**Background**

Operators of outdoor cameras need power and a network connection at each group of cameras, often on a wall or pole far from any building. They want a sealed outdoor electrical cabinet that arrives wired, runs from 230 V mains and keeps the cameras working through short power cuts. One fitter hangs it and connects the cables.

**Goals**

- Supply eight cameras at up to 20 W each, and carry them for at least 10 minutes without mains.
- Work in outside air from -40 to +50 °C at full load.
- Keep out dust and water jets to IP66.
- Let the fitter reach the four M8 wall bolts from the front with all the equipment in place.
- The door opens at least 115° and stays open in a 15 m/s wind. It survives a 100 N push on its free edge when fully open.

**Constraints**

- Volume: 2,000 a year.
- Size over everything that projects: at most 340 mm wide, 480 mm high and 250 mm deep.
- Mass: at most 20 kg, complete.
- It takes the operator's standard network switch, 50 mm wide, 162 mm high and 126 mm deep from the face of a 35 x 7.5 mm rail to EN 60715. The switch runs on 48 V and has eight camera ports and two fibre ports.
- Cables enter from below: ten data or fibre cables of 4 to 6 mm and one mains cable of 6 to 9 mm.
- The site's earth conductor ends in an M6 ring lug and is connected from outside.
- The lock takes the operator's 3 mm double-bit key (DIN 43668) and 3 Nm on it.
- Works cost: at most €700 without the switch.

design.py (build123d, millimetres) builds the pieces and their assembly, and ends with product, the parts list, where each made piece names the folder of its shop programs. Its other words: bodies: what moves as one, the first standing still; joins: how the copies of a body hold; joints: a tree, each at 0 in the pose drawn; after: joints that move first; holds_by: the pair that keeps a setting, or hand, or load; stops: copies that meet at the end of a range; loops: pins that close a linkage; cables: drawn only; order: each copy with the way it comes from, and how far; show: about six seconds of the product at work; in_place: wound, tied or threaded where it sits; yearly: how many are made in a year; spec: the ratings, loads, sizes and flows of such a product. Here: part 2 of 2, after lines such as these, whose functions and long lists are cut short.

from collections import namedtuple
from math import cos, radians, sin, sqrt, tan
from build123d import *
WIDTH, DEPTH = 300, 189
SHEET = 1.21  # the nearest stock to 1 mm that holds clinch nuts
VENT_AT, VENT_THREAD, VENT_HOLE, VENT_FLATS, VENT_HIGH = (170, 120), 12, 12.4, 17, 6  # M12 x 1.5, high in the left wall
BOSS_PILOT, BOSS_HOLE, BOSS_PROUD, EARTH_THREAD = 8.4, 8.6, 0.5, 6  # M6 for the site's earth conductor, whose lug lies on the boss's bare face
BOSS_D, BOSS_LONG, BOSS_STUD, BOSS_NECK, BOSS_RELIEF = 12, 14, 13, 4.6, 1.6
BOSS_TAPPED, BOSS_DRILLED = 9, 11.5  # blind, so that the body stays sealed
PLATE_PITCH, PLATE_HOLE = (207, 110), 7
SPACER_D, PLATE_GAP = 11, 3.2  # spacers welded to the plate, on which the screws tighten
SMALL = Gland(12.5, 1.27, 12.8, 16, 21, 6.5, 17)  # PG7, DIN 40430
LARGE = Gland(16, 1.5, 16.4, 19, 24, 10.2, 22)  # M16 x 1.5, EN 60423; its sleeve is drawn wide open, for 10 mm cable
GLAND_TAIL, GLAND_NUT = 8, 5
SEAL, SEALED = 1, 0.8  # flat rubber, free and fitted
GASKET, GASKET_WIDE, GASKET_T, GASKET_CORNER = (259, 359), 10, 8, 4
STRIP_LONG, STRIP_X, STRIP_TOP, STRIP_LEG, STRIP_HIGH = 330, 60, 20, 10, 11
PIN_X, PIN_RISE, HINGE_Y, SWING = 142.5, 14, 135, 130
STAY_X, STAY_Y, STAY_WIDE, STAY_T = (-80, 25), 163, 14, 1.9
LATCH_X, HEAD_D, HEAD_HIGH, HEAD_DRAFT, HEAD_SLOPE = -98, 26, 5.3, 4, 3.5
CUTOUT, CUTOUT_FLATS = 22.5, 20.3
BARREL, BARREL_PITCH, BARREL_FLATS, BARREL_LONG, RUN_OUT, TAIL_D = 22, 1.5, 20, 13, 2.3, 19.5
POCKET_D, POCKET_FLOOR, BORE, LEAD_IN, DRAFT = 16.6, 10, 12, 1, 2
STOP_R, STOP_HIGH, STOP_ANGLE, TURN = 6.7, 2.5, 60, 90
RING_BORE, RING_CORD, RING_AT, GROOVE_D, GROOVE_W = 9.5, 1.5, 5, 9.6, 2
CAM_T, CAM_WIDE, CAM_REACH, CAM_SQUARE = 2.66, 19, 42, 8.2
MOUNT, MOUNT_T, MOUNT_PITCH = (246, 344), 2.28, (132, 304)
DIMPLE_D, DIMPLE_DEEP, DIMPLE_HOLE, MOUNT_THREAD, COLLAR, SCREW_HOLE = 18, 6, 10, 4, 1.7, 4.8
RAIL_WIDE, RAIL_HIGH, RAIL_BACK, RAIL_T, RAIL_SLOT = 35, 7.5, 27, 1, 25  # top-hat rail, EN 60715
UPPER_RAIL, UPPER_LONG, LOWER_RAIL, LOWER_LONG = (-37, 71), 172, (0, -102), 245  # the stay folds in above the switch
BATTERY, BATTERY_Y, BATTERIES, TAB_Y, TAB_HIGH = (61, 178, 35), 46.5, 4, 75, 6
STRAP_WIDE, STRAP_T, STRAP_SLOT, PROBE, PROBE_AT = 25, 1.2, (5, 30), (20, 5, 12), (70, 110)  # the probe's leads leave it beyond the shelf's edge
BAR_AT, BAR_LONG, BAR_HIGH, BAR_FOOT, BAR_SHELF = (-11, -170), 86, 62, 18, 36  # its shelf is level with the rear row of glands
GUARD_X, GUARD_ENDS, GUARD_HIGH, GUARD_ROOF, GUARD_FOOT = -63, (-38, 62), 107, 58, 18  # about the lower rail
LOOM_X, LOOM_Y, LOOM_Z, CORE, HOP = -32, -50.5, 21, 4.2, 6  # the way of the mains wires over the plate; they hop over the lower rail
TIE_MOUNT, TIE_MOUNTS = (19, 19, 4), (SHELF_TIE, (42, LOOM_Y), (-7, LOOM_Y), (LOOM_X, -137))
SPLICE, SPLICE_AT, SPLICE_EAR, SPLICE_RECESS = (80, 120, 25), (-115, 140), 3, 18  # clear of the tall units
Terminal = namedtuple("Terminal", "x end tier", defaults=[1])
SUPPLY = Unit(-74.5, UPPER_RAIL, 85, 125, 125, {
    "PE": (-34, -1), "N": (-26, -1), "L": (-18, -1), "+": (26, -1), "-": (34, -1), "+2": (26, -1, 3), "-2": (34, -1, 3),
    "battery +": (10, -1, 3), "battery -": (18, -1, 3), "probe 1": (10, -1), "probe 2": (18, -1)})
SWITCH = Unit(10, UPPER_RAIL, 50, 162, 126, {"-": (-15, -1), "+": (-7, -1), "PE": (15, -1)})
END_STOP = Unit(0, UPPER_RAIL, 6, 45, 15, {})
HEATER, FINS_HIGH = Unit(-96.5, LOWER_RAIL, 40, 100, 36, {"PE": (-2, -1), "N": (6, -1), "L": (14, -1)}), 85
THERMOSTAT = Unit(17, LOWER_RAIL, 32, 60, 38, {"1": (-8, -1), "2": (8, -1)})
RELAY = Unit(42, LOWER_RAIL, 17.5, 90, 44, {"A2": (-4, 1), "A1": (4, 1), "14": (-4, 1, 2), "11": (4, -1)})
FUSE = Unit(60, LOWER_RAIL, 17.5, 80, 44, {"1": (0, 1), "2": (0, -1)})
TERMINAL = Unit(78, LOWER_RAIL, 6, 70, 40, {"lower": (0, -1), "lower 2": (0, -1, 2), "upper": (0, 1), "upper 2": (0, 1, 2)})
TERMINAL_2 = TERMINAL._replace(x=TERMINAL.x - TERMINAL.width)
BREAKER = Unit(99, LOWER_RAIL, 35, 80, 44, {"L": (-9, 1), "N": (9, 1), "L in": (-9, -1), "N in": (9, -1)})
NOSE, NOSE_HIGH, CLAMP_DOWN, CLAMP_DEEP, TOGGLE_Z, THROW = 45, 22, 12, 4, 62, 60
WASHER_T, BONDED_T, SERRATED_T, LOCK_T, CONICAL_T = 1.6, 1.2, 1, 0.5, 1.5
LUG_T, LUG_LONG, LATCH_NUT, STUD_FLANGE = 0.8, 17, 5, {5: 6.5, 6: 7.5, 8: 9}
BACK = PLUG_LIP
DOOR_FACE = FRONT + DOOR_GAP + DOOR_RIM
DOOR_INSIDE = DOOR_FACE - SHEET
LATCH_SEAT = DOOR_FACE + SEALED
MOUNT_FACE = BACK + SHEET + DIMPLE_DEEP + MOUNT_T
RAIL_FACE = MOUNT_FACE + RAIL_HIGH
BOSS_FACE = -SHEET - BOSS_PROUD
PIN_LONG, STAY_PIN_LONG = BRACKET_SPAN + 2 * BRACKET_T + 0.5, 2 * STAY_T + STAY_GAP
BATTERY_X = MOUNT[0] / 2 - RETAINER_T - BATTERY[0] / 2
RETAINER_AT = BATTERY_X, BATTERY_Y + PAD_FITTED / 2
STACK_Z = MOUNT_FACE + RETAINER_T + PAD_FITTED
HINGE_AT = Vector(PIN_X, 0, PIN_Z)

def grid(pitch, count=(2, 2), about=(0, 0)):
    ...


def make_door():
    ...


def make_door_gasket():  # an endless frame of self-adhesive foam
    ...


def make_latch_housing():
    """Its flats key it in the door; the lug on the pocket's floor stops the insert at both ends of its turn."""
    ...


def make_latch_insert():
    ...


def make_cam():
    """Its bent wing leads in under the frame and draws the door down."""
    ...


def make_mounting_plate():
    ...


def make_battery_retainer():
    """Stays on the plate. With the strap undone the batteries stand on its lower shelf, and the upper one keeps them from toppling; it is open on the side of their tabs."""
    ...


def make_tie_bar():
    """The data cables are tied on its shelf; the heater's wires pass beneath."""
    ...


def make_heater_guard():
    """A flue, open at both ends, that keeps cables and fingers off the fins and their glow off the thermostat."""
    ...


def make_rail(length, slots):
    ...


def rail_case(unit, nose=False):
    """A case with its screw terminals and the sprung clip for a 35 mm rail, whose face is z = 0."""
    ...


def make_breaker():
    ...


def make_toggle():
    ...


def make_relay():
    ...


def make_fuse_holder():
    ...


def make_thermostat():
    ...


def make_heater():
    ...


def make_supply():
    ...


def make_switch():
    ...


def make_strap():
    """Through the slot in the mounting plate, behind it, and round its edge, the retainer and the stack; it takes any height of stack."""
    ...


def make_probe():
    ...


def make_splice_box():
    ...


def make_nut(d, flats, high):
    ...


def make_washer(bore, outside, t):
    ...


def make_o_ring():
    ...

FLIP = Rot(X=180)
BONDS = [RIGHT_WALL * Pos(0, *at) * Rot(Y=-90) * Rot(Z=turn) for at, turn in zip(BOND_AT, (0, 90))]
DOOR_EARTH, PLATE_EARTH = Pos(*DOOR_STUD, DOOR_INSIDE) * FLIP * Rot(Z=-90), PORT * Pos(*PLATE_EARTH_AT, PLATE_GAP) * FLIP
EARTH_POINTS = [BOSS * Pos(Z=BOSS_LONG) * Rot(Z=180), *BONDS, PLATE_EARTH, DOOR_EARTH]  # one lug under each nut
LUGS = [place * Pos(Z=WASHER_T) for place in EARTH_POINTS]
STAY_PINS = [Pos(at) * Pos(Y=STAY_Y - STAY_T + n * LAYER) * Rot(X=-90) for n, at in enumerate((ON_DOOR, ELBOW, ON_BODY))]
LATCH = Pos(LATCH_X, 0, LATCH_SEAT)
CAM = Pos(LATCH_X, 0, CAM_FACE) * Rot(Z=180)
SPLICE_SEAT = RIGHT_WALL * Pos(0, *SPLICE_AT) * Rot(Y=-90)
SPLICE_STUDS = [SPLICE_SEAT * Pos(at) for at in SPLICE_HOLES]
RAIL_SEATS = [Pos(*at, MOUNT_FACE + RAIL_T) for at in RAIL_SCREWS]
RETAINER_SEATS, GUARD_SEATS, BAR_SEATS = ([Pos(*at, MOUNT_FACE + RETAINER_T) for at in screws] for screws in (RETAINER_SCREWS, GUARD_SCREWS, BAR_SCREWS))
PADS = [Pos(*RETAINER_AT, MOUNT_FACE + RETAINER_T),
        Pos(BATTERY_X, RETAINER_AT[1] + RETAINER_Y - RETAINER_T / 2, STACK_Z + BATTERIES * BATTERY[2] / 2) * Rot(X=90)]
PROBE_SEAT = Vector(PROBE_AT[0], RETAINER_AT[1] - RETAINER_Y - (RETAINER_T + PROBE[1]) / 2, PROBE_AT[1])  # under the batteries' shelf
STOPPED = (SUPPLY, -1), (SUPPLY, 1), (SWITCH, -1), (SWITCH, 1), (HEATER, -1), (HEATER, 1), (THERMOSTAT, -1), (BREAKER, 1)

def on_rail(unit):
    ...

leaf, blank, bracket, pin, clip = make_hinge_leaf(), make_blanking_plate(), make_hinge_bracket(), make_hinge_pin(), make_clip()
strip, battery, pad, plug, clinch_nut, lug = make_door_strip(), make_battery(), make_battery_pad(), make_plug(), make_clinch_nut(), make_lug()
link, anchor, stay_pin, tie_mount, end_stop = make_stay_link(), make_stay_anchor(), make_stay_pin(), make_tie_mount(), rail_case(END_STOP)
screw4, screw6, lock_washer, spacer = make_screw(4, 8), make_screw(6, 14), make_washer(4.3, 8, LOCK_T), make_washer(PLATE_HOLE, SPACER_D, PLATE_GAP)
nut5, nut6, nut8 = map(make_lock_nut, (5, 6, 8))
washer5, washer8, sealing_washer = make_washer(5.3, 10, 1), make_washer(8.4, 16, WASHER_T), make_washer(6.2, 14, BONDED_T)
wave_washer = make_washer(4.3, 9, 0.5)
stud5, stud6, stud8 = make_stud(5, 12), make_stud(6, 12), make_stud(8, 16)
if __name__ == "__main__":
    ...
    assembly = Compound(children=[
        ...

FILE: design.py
        *[place * Pos(Z=STAY_T) * wave_washer for place in STAY_PINS],  # Stay washer
        *[place * Pos(Z=STAY_PIN_LONG) * Rot(Z=180) * clip for place in STAY_PINS],  # Stay clip
        Pos(Z=DOOR_FACE) * make_door(),  # Door-1
        Pos(Z=DOOR_INSIDE - GASKET_T) * make_door_gasket(),  # Door gasket-1
        *[Pos(x, 0, DOOR_INSIDE) * strip for x in (STRIP_X, -STRIP_X)],  # Door strip

        DOOR_EARTH * stud6,  # Door earth stud-1
        Pos(LATCH_X, 0, DOOR_FACE) * make_washer(BARREL, HEAD_D, SEAL),  # Latch seal-1
        LATCH * make_latch_housing(),  # Latch housing-1
        Pos(LATCH_X, 0, DOOR_INSIDE) * FLIP * make_washer(CUTOUT, 30, SERRATED_T),  # Latch washer-1
        Pos(LATCH_X, 0, DOOR_INSIDE - SERRATED_T) * FLIP * make_nut(BARREL, 27, LATCH_NUT),  # Latch nut-1
        LATCH * Pos(Z=-POCKET_FLOOR) * make_latch_insert(),  # Latch insert-1
        LATCH * Pos(Z=-POCKET_FLOOR - RING_AT) * make_o_ring(),  # Latch O-ring-1
        CAM * make_cam(),  # Cam-1
        CAM * Pos(Z=-CAM_T) * FLIP * make_washer(6.4, 14, CONICAL_T),  # Cam washer-1
        CAM * Pos(Z=-CAM_T - CONICAL_T) * FLIP * screw6,  # Cam screw-1
        *[place * stud6 for place in BONDS],  # Body earth stud
        *[place * washer8 for place in EARTH_POINTS],  # Earth washer
        *[place * lug for place in LUGS],  # Earth lug
        *[place * Pos(Z=LUG_T) * nut6 for place in LUGS],  # Earth nut
        *[Pos(*at, BACK + SHEET) * stud8 for at in grid(MOUNT_PITCH)],  # Plate stud
        Pos(Z=MOUNT_FACE) * make_mounting_plate(),  # Mounting plate-1
        *[Pos(*at, MOUNT_FACE - DIMPLE_DEEP) * washer8 for at in grid(MOUNT_PITCH)],  # Plate washer
        *[Pos(*at, MOUNT_FACE - DIMPLE_DEEP + WASHER_T) * nut8 for at in grid(MOUNT_PITCH)],  # Plate nut
        Pos(*UPPER_RAIL, MOUNT_FACE) * make_rail(UPPER_LONG, 7),  # Upper rail-1
        Pos(*LOWER_RAIL, MOUNT_FACE) * make_rail(LOWER_LONG, 9),  # Lower rail-1
        *[place * Pos(Z=LOCK_T) * screw4 for place in RAIL_SEATS],  # Rail screw
        Pos(*BAR_AT, MOUNT_FACE) * make_tie_bar(),  # Tie bar-1
        *[place * Pos(Z=LOCK_T) * screw4 for place in BAR_SEATS],  # Bar screw
        Pos(GUARD_X, LOWER_RAIL[1], MOUNT_FACE) * make_heater_guard(),  # Heater guard-1
        *[place * Pos(Z=LOCK_T) * screw4 for place in GUARD_SEATS],  # Guard screw
        *[Pos(*at, MOUNT_FACE) * tie_mount for at in TIE_MOUNTS],  # Tie mount
        *[Pos(BATTERY_X, BATTERY_Y, STACK_Z + n * BATTERY[2]) * battery for n in range(BATTERIES)],  # Battery
        Pos(BATTERY_X, BATTERY_Y, MOUNT_FACE) * make_strap(),  # Battery strap-1
        Pos(PROBE_SEAT) * make_probe(),  # Temperature probe-1
        *[place * pad for place in PADS],  # Battery pad
        Pos(*RETAINER_AT, MOUNT_FACE) * make_battery_retainer(),  # Battery retainer-1
        *[place * Pos(Z=LOCK_T) * screw4 for place in RETAINER_SEATS],  # Retainer screw
        *[place * lock_washer for place in RAIL_SEATS + RETAINER_SEATS + GUARD_SEATS + BAR_SEATS],  # Lock washer
        on_rail(RELAY) * make_relay(),  # Voltage relay-1
        on_rail(FUSE) * make_fuse_holder(),  # Fuse holder-1
        on_rail(SUPPLY) * make_supply(),  # Power supply-1

        on_rail(SWITCH) * make_switch(),  # Network unit-1
        *[on_rail(unit) * Pos(X=side * (unit.width + END_STOP.width) / 2) * end_stop for unit, side in STOPPED],  # End stop
        on_rail(HEATER) * make_heater(),  # Heater-1
        *[on_rail(unit) * rail_case(unit) for unit in (TERMINAL, TERMINAL_2)],  # Earth terminal
        on_rail(THERMOSTAT) * make_thermostat(),  # Thermostat-1
        on_rail(BREAKER) * make_breaker(),  # Breaker-1
        on_rail(BREAKER) * Pos(Z=TOGGLE_Z) * make_toggle(),  # Breaker toggle-1
        *[place * stud5 for place in SPLICE_STUDS],  # Splice stud
        SPLICE_SEAT * make_splice_box(),  # Splice box-1
        *[place * Pos(Z=SPLICE_EAR) * washer5 for place in SPLICE_STUDS],  # Splice washer
        *[place * Pos(Z=SPLICE_EAR + 1) * nut5 for place in SPLICE_STUDS],  # Splice nut
    ])


# ---- Wiring ----
def clamp(unit, name):
    """A terminal of a rail unit: where the wire ends, and the way out."""
    x, end, tier = Terminal(*unit.terminals[name])
    return Vector(unit.x + x, unit.rail[1] + end * (unit.length / 2 - CLAMP_DEEP), RAIL_FACE + unit.depth - tier * CLAMP_DOWN), Vector(0, end, 0)


def tab(n, end):
    return Vector(BATTERY_X - BATTERY[0] / 2 - TAB_HIGH, BATTERY_Y + end * TAB_Y, STACK_Z + (n + 0.5) * BATTERY[2]), Vector(-1, 0, 0)


def probe(lead):
    return PROBE_SEAT + (-PROBE[0] / 2, 0, lead * PROBE[2] / 4), Vector(-1, 0, 0)


def crimp(place):
    return (place * Pos(LUG_LONG, 0, LUG_T / 2)).position, place.x_axis.direction


def loom(core, lane, *points):
    """One core's way in the bundle of mains wires, which is two lanes wide and three cores high."""
    return [Vector(at) + (lane * CORE / 2, lane * CORE / 2, LOOM_Z + core * CORE) for at in points]


def wire(colour, start, end, *via, to="body"):
    points = [start[0], *map(Vector, via), end[0]]
    ways = [start[1], *[(b - a).normalized() for a, b in zip(points, points[2:])], -end[1]]
    d = {"brown": 3.6, "blue": 3.6, "yellow": 4}.get(colour, 2.6)
    return {"d": d, "finish": f"{colour} plastic", "through": [[*stop] for stop in zip(["body"] * (len(points) - 1) + [to], points, ways)]}


ACROSS, OVER_RAIL = TIE_MOUNTS[:3], [(LOOM_X, LOWER_RAIL[1] + side * RAIL_WIDE / 2, HOP) for side in (1, -1)]
TO_SUPPLY, TO_HEATER = (1, *ACROSS, (LOOM_X - 8, LOOM_Y + 14), (SUPPLY.x - 12, -8)), (-1, *ACROSS, (LOOM_X + 6, LOOM_Y - 10, HOP / 2), *OVER_RAIL, TIE_MOUNTS[3])
WIRES = [
    # Mains, in sheathed (double-insulated) 1.5 mm2 silicone wire tied down on the plate, well behind the data cables.
    # The site's cable comes through the large gland to "L in", "N in" and the first earth terminal's "lower"
    wire("brown", clamp(BREAKER, "L"), clamp(SUPPLY, "L"), (86, -53, 36), *loom(0, *TO_SUPPLY), (-94, 1, 36), (-92, -3, 122)),
    wire("blue", clamp(BREAKER, "N"), clamp(SUPPLY, "N"), (102, -53, 46), (84, -52.5, 41), *loom(1, *TO_SUPPLY), (-100, -5, 70), (-100, -3, 122)),
    wire("brown", clamp(BREAKER, "L"), clamp(THERMOSTAT, "1"), (85, -57, 36), *loom(0, *TO_HEATER), (-8, -148, 32), (7, -142, 42)),
    wire("brown", clamp(THERMOSTAT, "2"), clamp(HEATER, "L"), (18, -146, 40), (-20, -154, 36), (-58, -164, 40), (-78, -163, 42)),
    wire("blue", clamp(BREAKER, "N"), clamp(HEATER, "N"), (101, -56.5, 45), (83, -57, 41), *loom(1, *TO_HEATER), (-52, -161, 33), (-84, -166, 38)),
    # Earth, 4 mm2, green and yellow, each wire in a clamp or under a nut of its own; both terminals grip the rail
    wire("yellow", crimp(LUGS[0]), clamp(TERMINAL, "lower 2"), (96, -180, 29), (81, -160, 33)),
    wire("yellow", crimp(LUGS[1]), crimp(LUGS[4]), (140, -185, 120), (122, -186, 158), (94, -170, 176), (90, -105, 190), to="door"),
    wire("yellow", crimp(LUGS[2]), crimp(LUGS[3]),  # its loop lets the gland plate come 120 clear
         (142, -95, 60), (131, -80, 68), (129, -110, 72), (128, -165, 68), (108, -181, 64), (91, -192, 62)),
    wire("yellow", clamp(TERMINAL, "upper"), clamp(SUPPLY, "PE"), (75, -54, 40), *loom(2, *TO_SUPPLY), (-106, -12, 60), (-108, -3, 122)),
    wire("yellow", clamp(TERMINAL_2, "upper 2"), clamp(HEATER, "PE"), (70, -59.5, 33), *loom(2, *TO_HEATER), (-58, -161, 26), (-90, -168, 32)),
    wire("yellow", clamp(TERMINAL_2, "upper"), clamp(SWITCH, "PE"), (70, -54, 58), (52, -50, 90), (30, -24, 124)),
    # 48 V, 1.5 mm2. The supply feeds the switch, and charges the string through the relay's contact and the fuse: 0.5 A at most, to 54.4 V at 25 C,
    # 72 mV less a degree, and not at all over 50 C. At 42 V the contact opens and leaves nothing on the string, not even the relay, until mains returns
    wire("red", clamp(SUPPLY, "+"), clamp(SWITCH, "+"), (-44, -13, 131), (-22, -29, 132), (0, -23, 132)),
    wire("black", clamp(SUPPLY, "-"), clamp(SWITCH, "-"), (-36, -9, 131), (-22, -22, 132), (-8, -19, 132)),
    wire("red", clamp(SUPPLY, "+2"), clamp(RELAY, "A1"), (-42, -15, 102), (10, -28, 72), (42, -43, 54)),
    wire("black", clamp(SUPPLY, "-2"), clamp(RELAY, "A2"), (-35, -11, 102), (8, -32, 68), (34, -45, 53)),
    wire("red", clamp(SUPPLY, "battery +"), clamp(RELAY, "14"), (-56, -19, 100), (4, -34, 60), (32, -45, 42)),
    wire("red", clamp(RELAY, "11"), clamp(FUSE, "2"), (53, -156, 50)),
    wire("red", clamp(FUSE, "1"), tab(0, -1), (56, -50, 49), (45, -40, 42), (44, -29, 36)),
    *[wire("black", tab(n, end), tab(n + 1, end), tab(n, end)[0] + (-12, 0, BATTERY[2] / 2)) for n, end in enumerate((1, -1, 1))],
    wire("black", tab(3, -1), clamp(SUPPLY, "battery -"), (38, -32, 128), (10, -32, 108), (-48, -19, 107)),
    *[wire("white", probe(lead), clamp(SUPPLY, name), (38, -46, 112 + 3 * lead), (10, -22, 116 + 2 * lead), (-52 + 4 * lead, -17, 126))
      for lead, name in ((-1, "probe 1"), (1, "probe 2"))],
]


# ---- Product ----
def copies(name, count, first=1):
    return [f"{name}-{n}" for n in range(first, first + count)]


def made(folder, material, finish, **more):
    return {"folder": folder, "material": material, "finish": finish, **more}


def bought(name, material, finish, **more):
    return {"bought": name, "material": material, "finish": finish, **more}


def thread(d, pitch, start, end, male=True):
    return {"male": male, "d": d, "pitch": pitch, "from": [0, 0, start], "to": [0, 0, end]}


def weld_stud(d, pitch, length):
    return bought(f"weld stud M{d} x {length}, ISO 13918", "mild steel S235", "copper", threads=[thread(d, pitch, 1, length)])


def gland_pieces(name, size, kind, takes):
    unit = f"cable gland {kind} for {takes} mm cable, IP68"
    return {f"{name} gland": bought(unit, "PA6", "white plastic", threads=[thread(size.thread, size.pitch, 0, -GLAND_TAIL)]),
            f"{name} gland sleeve": bought(unit, "rubber EPDM", "black rubber"),
            f"{name} gland seal": bought(f"EPDM sealing washer {kind}", "rubber EPDM", "black rubber"),
            f"{name} locknut": bought(f"locknut {kind}", "PA6", "white plastic", threads=[thread(size.thread, size.pitch, 0, GLAND_NUT, False)])}


def put(names, way, travel=250):
    return {"put": names if isinstance(names, list) else [names], "from": way, "travel": travel}


def steer(names, *path):
    return {"put": names if isinstance(names, list) else [names], "path": path}


UP, DOWN, OUT, IN, LEFT, RIGHT = (0, 0, 1), (0, 0, -1), (0, -1, 0), (0, 1, 0), (-1, 0, 0), (1, 0, 0)
BY_OPENING = (0, 0, -40), (0, -325, 0), (0, 0, -50), (0, -80, 0)
STEEL, GALVANISED, PAINT, ZINC = "steel DC01", "galvanised steel DX51D", "#c6c9c7 paint", "zinc steel"
BREAKER_UNIT = "circuit breaker, two-pole, 230 V 10 A"
STAINLESS = "stainless steel 304"
FEET = copies("Hinge leaf", 2) + copies("Blanking plate", 2)
SIDE_STUDS = copies("Splice stud", 2) + copies("Body earth stud", 2)
EARTHING = "Earth washer", "Earth lug", "Earth nut"
UPPER_UNITS = ["Power supply-1", "Network unit-1"]
LOWER_UNITS = ["Heater-1", "Thermostat-1", "Voltage relay-1", "Fuse holder-1", *copies("Earth terminal", 2), "Breaker-1"]

product = {
    "name": "Outdoor network station in a sealed steel cabinet",
    "yearly": 2000,
    "pieces": {
        "Shell": made("shell", STEEL, PAINT),
        "Bottom panel": made("bottom_panel", STEEL, PAINT),
        "Top panel": made("top_panel", STEEL, PAINT),
        "Earth boss": made("earth_boss", STAINLESS, PAINT, threads=[
            thread(EARTH_THREAD, 1, BOSS_LONG + BOSS_RELIEF, BOSS_LONG + BOSS_STUD), thread(EARTH_THREAD, 1, BOSS_FACE, BOSS_FACE + BOSS_TAPPED, False)]),
        "Gland plate": made("gland_plate", STEEL, PAINT),
        "Plate gasket": made("plate_gasket", "foam", "black foam"),  # all foam is soft closed-cell EPDM, about 20 kPa at a quarter's squeeze
        "Door": made("door", STEEL, PAINT),
        "Door gasket": made("door_gasket", "foam", "black foam"),
        "Door strip": made("door_strip", STEEL, PAINT),
        "Hinge leaf": made("hinge_leaf", STAINLESS, PAINT),  # its knuckle is bare inside, and greased
        "Blanking plate": made("blanking_plate", STEEL, PAINT),
        "Hinge bracket": made("hinge_bracket", STEEL, PAINT),
        "Hinge pin": made("hinge_pin", STAINLESS, "stainless steel"),
        "Stay link": made("stay_link", "mild steel S235", ZINC),
        "Stay anchor": made("stay_anchor", "mild steel S235", PAINT),  # bare and greased round its hole, where the wave washer bears
        "Stay pin": made("stay_pin", "free-cutting steel 11SMnPb30", ZINC),
        "Latch housing": made("latch_housing", "zinc", "white paint", threads=[thread(BARREL, BARREL_PITCH, -RUN_OUT, -BARREL_LONG)]),
        "Latch insert": made("latch_insert", "zinc", "chrome"),
        "Cam": made("cam", "mild steel S235", ZINC),
        "Mounting plate": made("mounting_plate", GALVANISED, ZINC),
        "Tie bar": made("tie_bar", GALVANISED, ZINC),
        "Heater guard": made("heater_guard", GALVANISED, ZINC),
        "Battery retainer": made("battery_retainer", GALVANISED, ZINC),
        "Battery pad": made("battery_pad", "foam", "black foam"),
        **gland_pieces("Small", SMALL, "PG7", "3 to 6.5"),
        **gland_pieces("Large", LARGE, "M16 x 1.5", "5 to 10"),
        "Wall plug": bought("EPDM blanking grommet 8.5", "rubber EPDM", "grey rubber"),
        "Vent": bought("membrane vent M12 x 1.5, IP68", "PA6", "black plastic", threads=[thread(VENT_THREAD, 1.5, 0, -GLAND_TAIL)]),
        "Vent seal": bought("EPDM sealing washer M12", "rubber EPDM", "black rubber"),
        "Vent nut": bought("locknut M12 x 1.5", "PA6", "black plastic", threads=[thread(VENT_THREAD, 1.5, 0, GLAND_NUT, False)]),
        "Earth label": bought("self-adhesive earth label 14", "PVC", "#e6dc28 plastic"),
        "Clinch nut": {"bought": "CLINCH M6"},
        "Sealing washer": bought("bonded sealing washer M6, steel and EPDM", "mild steel S235", ZINC),
        "Plate spacer": bought(f"plain steel spacer {PLATE_HOLE} x {SPACER_D} x {PLATE_GAP}", "mild steel S235", PAINT),
        "Plate screw": {"bought": "ISO7045 M6x14", "finish": "chrome"},
        "Pin clip": {"bought": "DIN6799 3.2", "material": "stainless spring steel 301"},
        "Stay clip": {"bought": "DIN6799 3.2"},
        "Stay washer": {"bought": "DIN137 M4"},
        **dict.fromkeys(("Body earth stud", "Door earth stud", "Plate earth stud"), weld_stud(6, 1, 12)),
        "Splice stud": weld_stud(5, 0.8, 12),
        "Plate stud": weld_stud(8, 1.25, 16),
        "Latch seal": bought("EPDM sealing washer 22 x 26 x 1", "rubber EPDM", "grey rubber"),
        "Latch washer": bought("serrated lock washer 22", "spring steel", ZINC),
        "Latch nut": bought("thin nut M22 x 1.5", "mild steel S235", ZINC, threads=[thread(BARREL, BARREL_PITCH, 0, LATCH_NUT, False)]),
        "Latch O-ring": {"bought": f"ORING {RING_BORE}x{RING_CORD}", "material": "rubber EPDM"},
        "Cam washer": bought("conical spring washer M6, DIN 6796", "spring steel", ZINC),
        "Cam screw": {"bought": "ISO7045 M6x14"},
        "Earth lug": bought("ring terminal M6", "copper", "tin"),
        "Earth nut": {"bought": "ISO7040 M6"},
        **dict.fromkeys(("Plate washer", "Earth washer"), {"bought": "ISO7089 M8"}),  # an earth washer lies round its stud's flange, on bare steel
        "Plate nut": {"bought": "ISO7040 M8"},
        "Splice washer": {"bought": "ISO7089 M5"},
        "Splice nut": {"bought": "ISO7040 M5"},
        "Lock washer": bought("serrated lock washer M4, DIN 6798", "spring steel", ZINC),
        **dict.fromkeys(("Rail screw", "Bar screw", "Guard screw", "Retainer screw"), {"bought": "ISO7045 M4x8"}),
        "Upper rail": bought(f"DIN rail 35 x 7.5 x {UPPER_LONG}, slotted", GALVANISED, ZINC),
        "Lower rail": bought(f"DIN rail 35 x 7.5 x {LOWER_LONG}, slotted", GALVANISED, ZINC),
        "Battery strap": bought(f"hook-and-loop strap {STRAP_WIDE} x 600 with buckle", "fabric", "black fabric", grams=15),
        "Tie mount": bought("self-adhesive cable tie mount 19 x 19", "PA6", "white plastic"),
        "Battery": bought("sealed lead-acid battery 12 V 2.2 Ah", "ABS", "#2d3f8f plastic", grams=960),
        "Voltage relay": bought("DIN rail voltage relay 40 to 80 V 10 A", "PC V0", "light grey plastic", grams=70),
        "Fuse holder": bought("DIN rail fuse holder with fuse 10 A, 8.5 x 31.5", "PA6 V0", "white plastic", grams=60),
        "Power supply": bought("DIN rail power supply 230 V to 48 V 240 W, with temperature-compensated lead-acid charger set to 0.5 A",
                               "aluminium 5052-H32", "dark grey paint", grams=1200),
        "Temperature probe": bought("self-adhesive NTC temperature probe for the charger", "PA6", "black plastic", grams=5),
        "Network unit": bought("DIN rail PoE Ethernet switch 48 V, 8 ports and 2 SFP", "aluminium 5052-H32", "black paint", grams=1100),
        "Heater": bought("DIN rail PTC heater 230 V 100 W, self-limiting, with thermal fuse", "aluminium 6063-T6", "aluminium", grams=400),
        "End stop": bought("steel screw end clamp for 35 mm rail", "mild steel S235", ZINC, grams=15),  # two of them touch the heater
        "Earth terminal": bought("DIN rail earth terminal block 4 mm2, four clamps", "PA6 V0", "#9fc131 plastic", grams=20),
        "Thermostat": bought("DIN rail thermostat 230 V 5 A, normally closed", "PC V0", "light grey plastic", grams=40),  # opens at 15 C
        "Breaker": bought(BREAKER_UNIT, "PA6 V0", "white plastic", grams=200),
        "Breaker toggle": bought(BREAKER_UNIT, "PA6 V0", "yellow plastic", grams=5),
        "Splice box": bought("fibre splice box with two SC adapters", "ABS", "white plastic", grams=120),
    },
    "bodies": {
        "body": ["Shell-1"],
        "door": ["Door-1", "Door gasket-1", *copies("Door strip", 2), *copies("Hinge bracket", 2), *copies("Hinge pin", 2), *copies("Pin clip", 2),
                 "Door earth stud-1", "Earth washer-5", "Earth lug-5", "Earth nut-5", "Latch seal-1", "Latch housing-1", "Latch washer-1", "Latch nut-1",
                 "Stay anchor-1", "Stay pin-1", "Stay washer-1", "Stay clip-1"],
        "outer link": ["Stay link-1", "Stay pin-2", "Stay washer-2", "Stay clip-2"],
        "inner link": ["Stay link-2"],
        "latch": ["Latch insert-1", "Latch O-ring-1", "Cam-1", "Cam washer-1", "Cam screw-1"],
        "toggle": ["Breaker toggle-1"],
    },
    "joins": [
        ["Bottom panel-1", "Shell-1", "weld"], ["Top panel-1", "Shell-1", "weld"], ["Earth boss-1", "Bottom panel-1", "weld"],  # TIG all round, corners filled and dressed
        *[[stud, "Shell-1", "weld"] for stud in copies("Plate stud", 4) + SIDE_STUDS],  # stud welds
        *[[piece, "Door-1", "weld"] for piece in ["Door earth stud-1", *copies("Door strip", 2), *copies("Hinge bracket", 2)]],  # stud and spot welds
        ["Stay anchor-1", "Door-1", "weld"], ["Stay anchor-2", "Top panel-1", "weld"],  # spot welds
        ["Plate earth stud-1", "Gland plate-1", "weld"],  # capacitor-discharge stud weld on the inner face, which leaves the plate unpierced and watertight
        *[[nut, "Bottom panel-1", "press"] for nut in copies("Clinch nut", 4)],
        *[[foot, "Shell-1", "weld"] for foot in FEET],  # plug welds from inside, and a seam round the foot
        *[[spacer, "Gland plate-1", "weld"] for spacer in copies("Plate spacer", 4)],  # resistance welds, before the coat
        *[[plug, "Shell-1", "snap"] for plug in copies("Wall plug", 4)],
        *[[unit, "Upper rail-1", "snap"] for unit in UPPER_UNITS],
        *[[f"End stop-{n}", "Upper rail-1" if unit.rail == UPPER_RAIL else "Lower rail-1", "clamp"] for n, (unit, _) in enumerate(STOPPED, 1)],
        *[[unit, "Lower rail-1", "snap"] for unit in LOWER_UNITS],
        ["Door gasket-1", "Door-1", "glue"], ["Plate gasket-1", "Gland plate-1", "glue"], ["Earth label-1", "Bottom panel-1", "glue"],
        *[[piece, "Battery retainer-1", "glue"] for piece in (*copies("Battery pad", 2), "Temperature probe-1")],
        *[[mount, "Mounting plate-1", "glue"] for mount in copies("Tie mount", len(TIE_MOUNTS))],
        *[["Battery strap-1", piece, "tie"] for piece in ("Mounting plate-1", f"Battery-{BATTERIES}")],
    ],
    "joints": [
        {"name": "door", "type": "hinge", "on": "body", "moves": "door", "at": HINGE_AT, "axis": IN, "range": [0, SWING],
         "after": {"latch": TURN}, "holds_by": ["Stay washer-2", "Stay link-2"]},  # wide open, the stay holds it; shut, the latch
        {"name": "latch", "type": "hinge", "on": "door", "moves": "latch", "at": [LATCH_X, 0, LATCH_SEAT], "axis": DOWN, "range": [0, TURN],
         "holds_by": ["Latch O-ring-1", "Latch housing-1"]},  # and, when shut, by the cam's friction on the flange
        # The stay's hinges don't turn all round: they follow the door, through 85 and 138 degrees
        {"name": "stay", "type": "hinge", "on": "body", "moves": "inner link", "at": STAY_PINS[2].position, "axis": IN},
        {"name": "elbow", "type": "hinge", "on": "inner link", "moves": "outer link", "at": STAY_PINS[1].position, "axis": IN},
        {"name": "breaker", "type": "hinge", "on": "body", "moves": "toggle", "at": [BREAKER.x, LOWER_RAIL[1], RAIL_FACE + TOGGLE_Z],
         "axis": [-1, 0, 0], "range": [0, THROW], "holds_by": ["Breaker toggle-1", "Breaker-1"]},
    ],
    "loops": [{"between": ["outer link", "door"], "at": STAY_PINS[0].position, "axis": IN}],
    "stops": [{"joint": "door", "at": SWING, "between": ["Stay link-1", "Stay link-2"]},
              *[{"joint": "latch", "at": end, "between": ["Latch insert-1", "Latch housing-1"]} for end in (0, TURN)]],
    "cables": WIRES,
    "order": [
        put("Shell-1", UP),
        put(copies("Plate stud", 4), UP),
        steer(SIDE_STUDS, (-40, 0, 0), (0, 0, 200)),
        put(FEET, UP, 40),
        {"group": "bottom", "steps": [put("Bottom panel-1", UP), put("Earth boss-1", IN, 40), put(copies("Clinch nut", 4), IN, 40)]},
        put("@bottom", OUT, 50),
        {"group": "top", "steps": [put("Top panel-1", UP), put("Stay anchor-2", OUT, 40)]},
        put("@top", IN, 60),  # the welded body is powder coated here
        put("Earth label-1", OUT, 20),
        put(copies("Wall plug", 4), DOWN, 20),
        put("Vent seal-1", LEFT, 20), put("Vent-1", LEFT, 30), steer("Vent nut-1", (40, 0, 0), (0, -30, 0), (0, 0, 150)),
        *[steer(f"{piece}-1", (0, 30, 0), (-40, 0, 0), (0, 0, 250)) for piece in EARTHING],
        *[steer(copies(piece, 2, 2), (-40, 0, 0), (0, 25, 0), (0, 0, 200)) for piece in EARTHING],
        {"group": "chassis", "steps": [  # built and wired on the bench
            put("Mounting plate-1", UP), put(["Upper rail-1", "Lower rail-1", "Battery retainer-1", *copies("Tie mount", len(TIE_MOUNTS))], UP),
            put(copies("Lock washer", 10), UP), put(copies("Rail screw", 6) + copies("Retainer screw", 4), UP),
            put("Battery pad-1", UP), put("Battery pad-2", OUT, 20), put("Temperature probe-1", OUT, 20),
            *[put(stop, LEFT, 260) for stop in reversed(copies("End stop", len(STOPPED)))],  # tightened once the units are on
            *[put(unit, UP) for unit in UPPER_UNITS + LOWER_UNITS[:-1]], put(["Breaker-1", "Breaker toggle-1"], UP),
            put("Heater guard-1", UP), put(copies("Lock washer", 2, 11), UP), put(copies("Guard screw", 2), UP),
            put("Tie bar-1", UP), put(copies("Lock washer", 2, 13), UP), put(copies("Bar screw", 2), UP),
        ]},
        steer("@chassis", (0, 0, 20), (0, -3.5, 0), (0, 0, 220)),
        put(copies("Plate washer", 4), UP), put(copies("Plate nut", 4), UP),
        *[put(battery, UP) for battery in copies("Battery", BATTERIES)],
        {"put": ["Battery strap-1"], "in_place": "threaded"},
        steer("Splice box-1", (-25, 0, 0), (0, 0, 150)),
        *[steer(copies(piece, 2), (-40, 0, 0), (0, 0, 150)) for piece in ("Splice washer", "Splice nut")],
        {"group": "stay", "steps": [
            put("Stay link-1", UP), put("Stay pin-2", OUT, 20), put("Stay washer-2", IN, 20), put("Stay link-2", IN, 20), put("Stay clip-2", RIGHT, 20)]},
        steer("@stay", (0, -1, 0), (0, 0, 250)), put("Stay washer-3", UP, 40),
        steer("Stay pin-3", (0, -15, 0), (0, 0, 40)), steer("Stay clip-3", (20, 0, 0), (0, 0, 40)),
        {"group": "door", "steps": [
            put("Door-1", UP), put(["Door earth stud-1", "Stay anchor-1", *copies("Door strip", 2), *copies("Hinge bracket", 2)], DOWN, 40),  # then coated
            put("Door gasket-1", DOWN, 40), *[put(f"{piece}-5", DOWN, 40) for piece in EARTHING],
            put("Latch seal-1", UP, 20), put("Latch housing-1", UP, 40), put("Latch washer-1", DOWN, 40), put("Latch nut-1", DOWN, 40),
            {"group": "insert", "steps": [put("Latch insert-1", UP), put("Latch O-ring-1", DOWN, 30)]},
            put("@insert", UP, 50), put("Cam-1", DOWN, 20), put("Cam washer-1", DOWN, 20), put("Cam screw-1", DOWN, 30)]},
        steer("@door", (15, 0, 0), (0, 0, 60)),

        *[steer(f"Hinge pin-{n}", (0, way * 60, 0), (0, 0, -10.5), (30, 0, 0)) for n, way in ((1, 1), (2, -1))],
        *[steer(f"Pin clip-{n}", (0, 0, -6), (0, way * -15, 0), (0, 0, -4.5), (30, 0, 0)) for n, way in ((1, 1), (2, -1))],
        steer("Stay washer-1", *BY_OPENING), steer("Stay pin-1", (0, -12, 0), *BY_OPENING), steer("Stay clip-1", (10, 0, 0), *BY_OPENING),
        {"group": "glands", "steps": [
            put("Gland plate-1", UP), put(["Plate earth stud-1", *copies("Plate spacer", 4)], IN, 30),  # then coated
            put("Plate gasket-1", IN, 30), put([*copies("Small gland seal", 10), "Large gland seal-1"], OUT, 30),
            put([*copies("Small gland", 10), *copies("Small gland sleeve", 10), "Large gland-1", "Large gland sleeve-1"], OUT, 40),
            put([*copies("Small locknut", 10), "Large locknut-1"], IN, 30), *[put(f"{piece}-4", IN, 30) for piece in EARTHING]]},
        put("@glands", OUT, 40), put(copies("Sealing washer", 4), OUT, 40), put(copies("Plate screw", 4), OUT, 50),
    ],
    "show": [{"move": {"latch": TURN}, "seconds": 0.7}, {"move": {"door": SWING}, "seconds": 1.8}, {"move": {"breaker": THROW}, "seconds": 1},
             {"move": {"door": 0}, "seconds": 1.8}, {"move": {"latch": 0}, "seconds": 0.7}],
    "spec": {"size": [WIDTH, None, None], "grams": 15800, "volts": 230, "watts": 350, "hot": {"Heater-1": 120},
             "ip": 66,  # once each gland holds a cable or a blanking pin
             "celsius": [-40, 55],  # 55 is the warmest inside: the walls shed 2.25 W/K, so full load (33 W lost) takes air of 40 C, and 50 C a light load
             "use": "outdoor", "mates": [["Earth boss-1", "M6"]]},
}
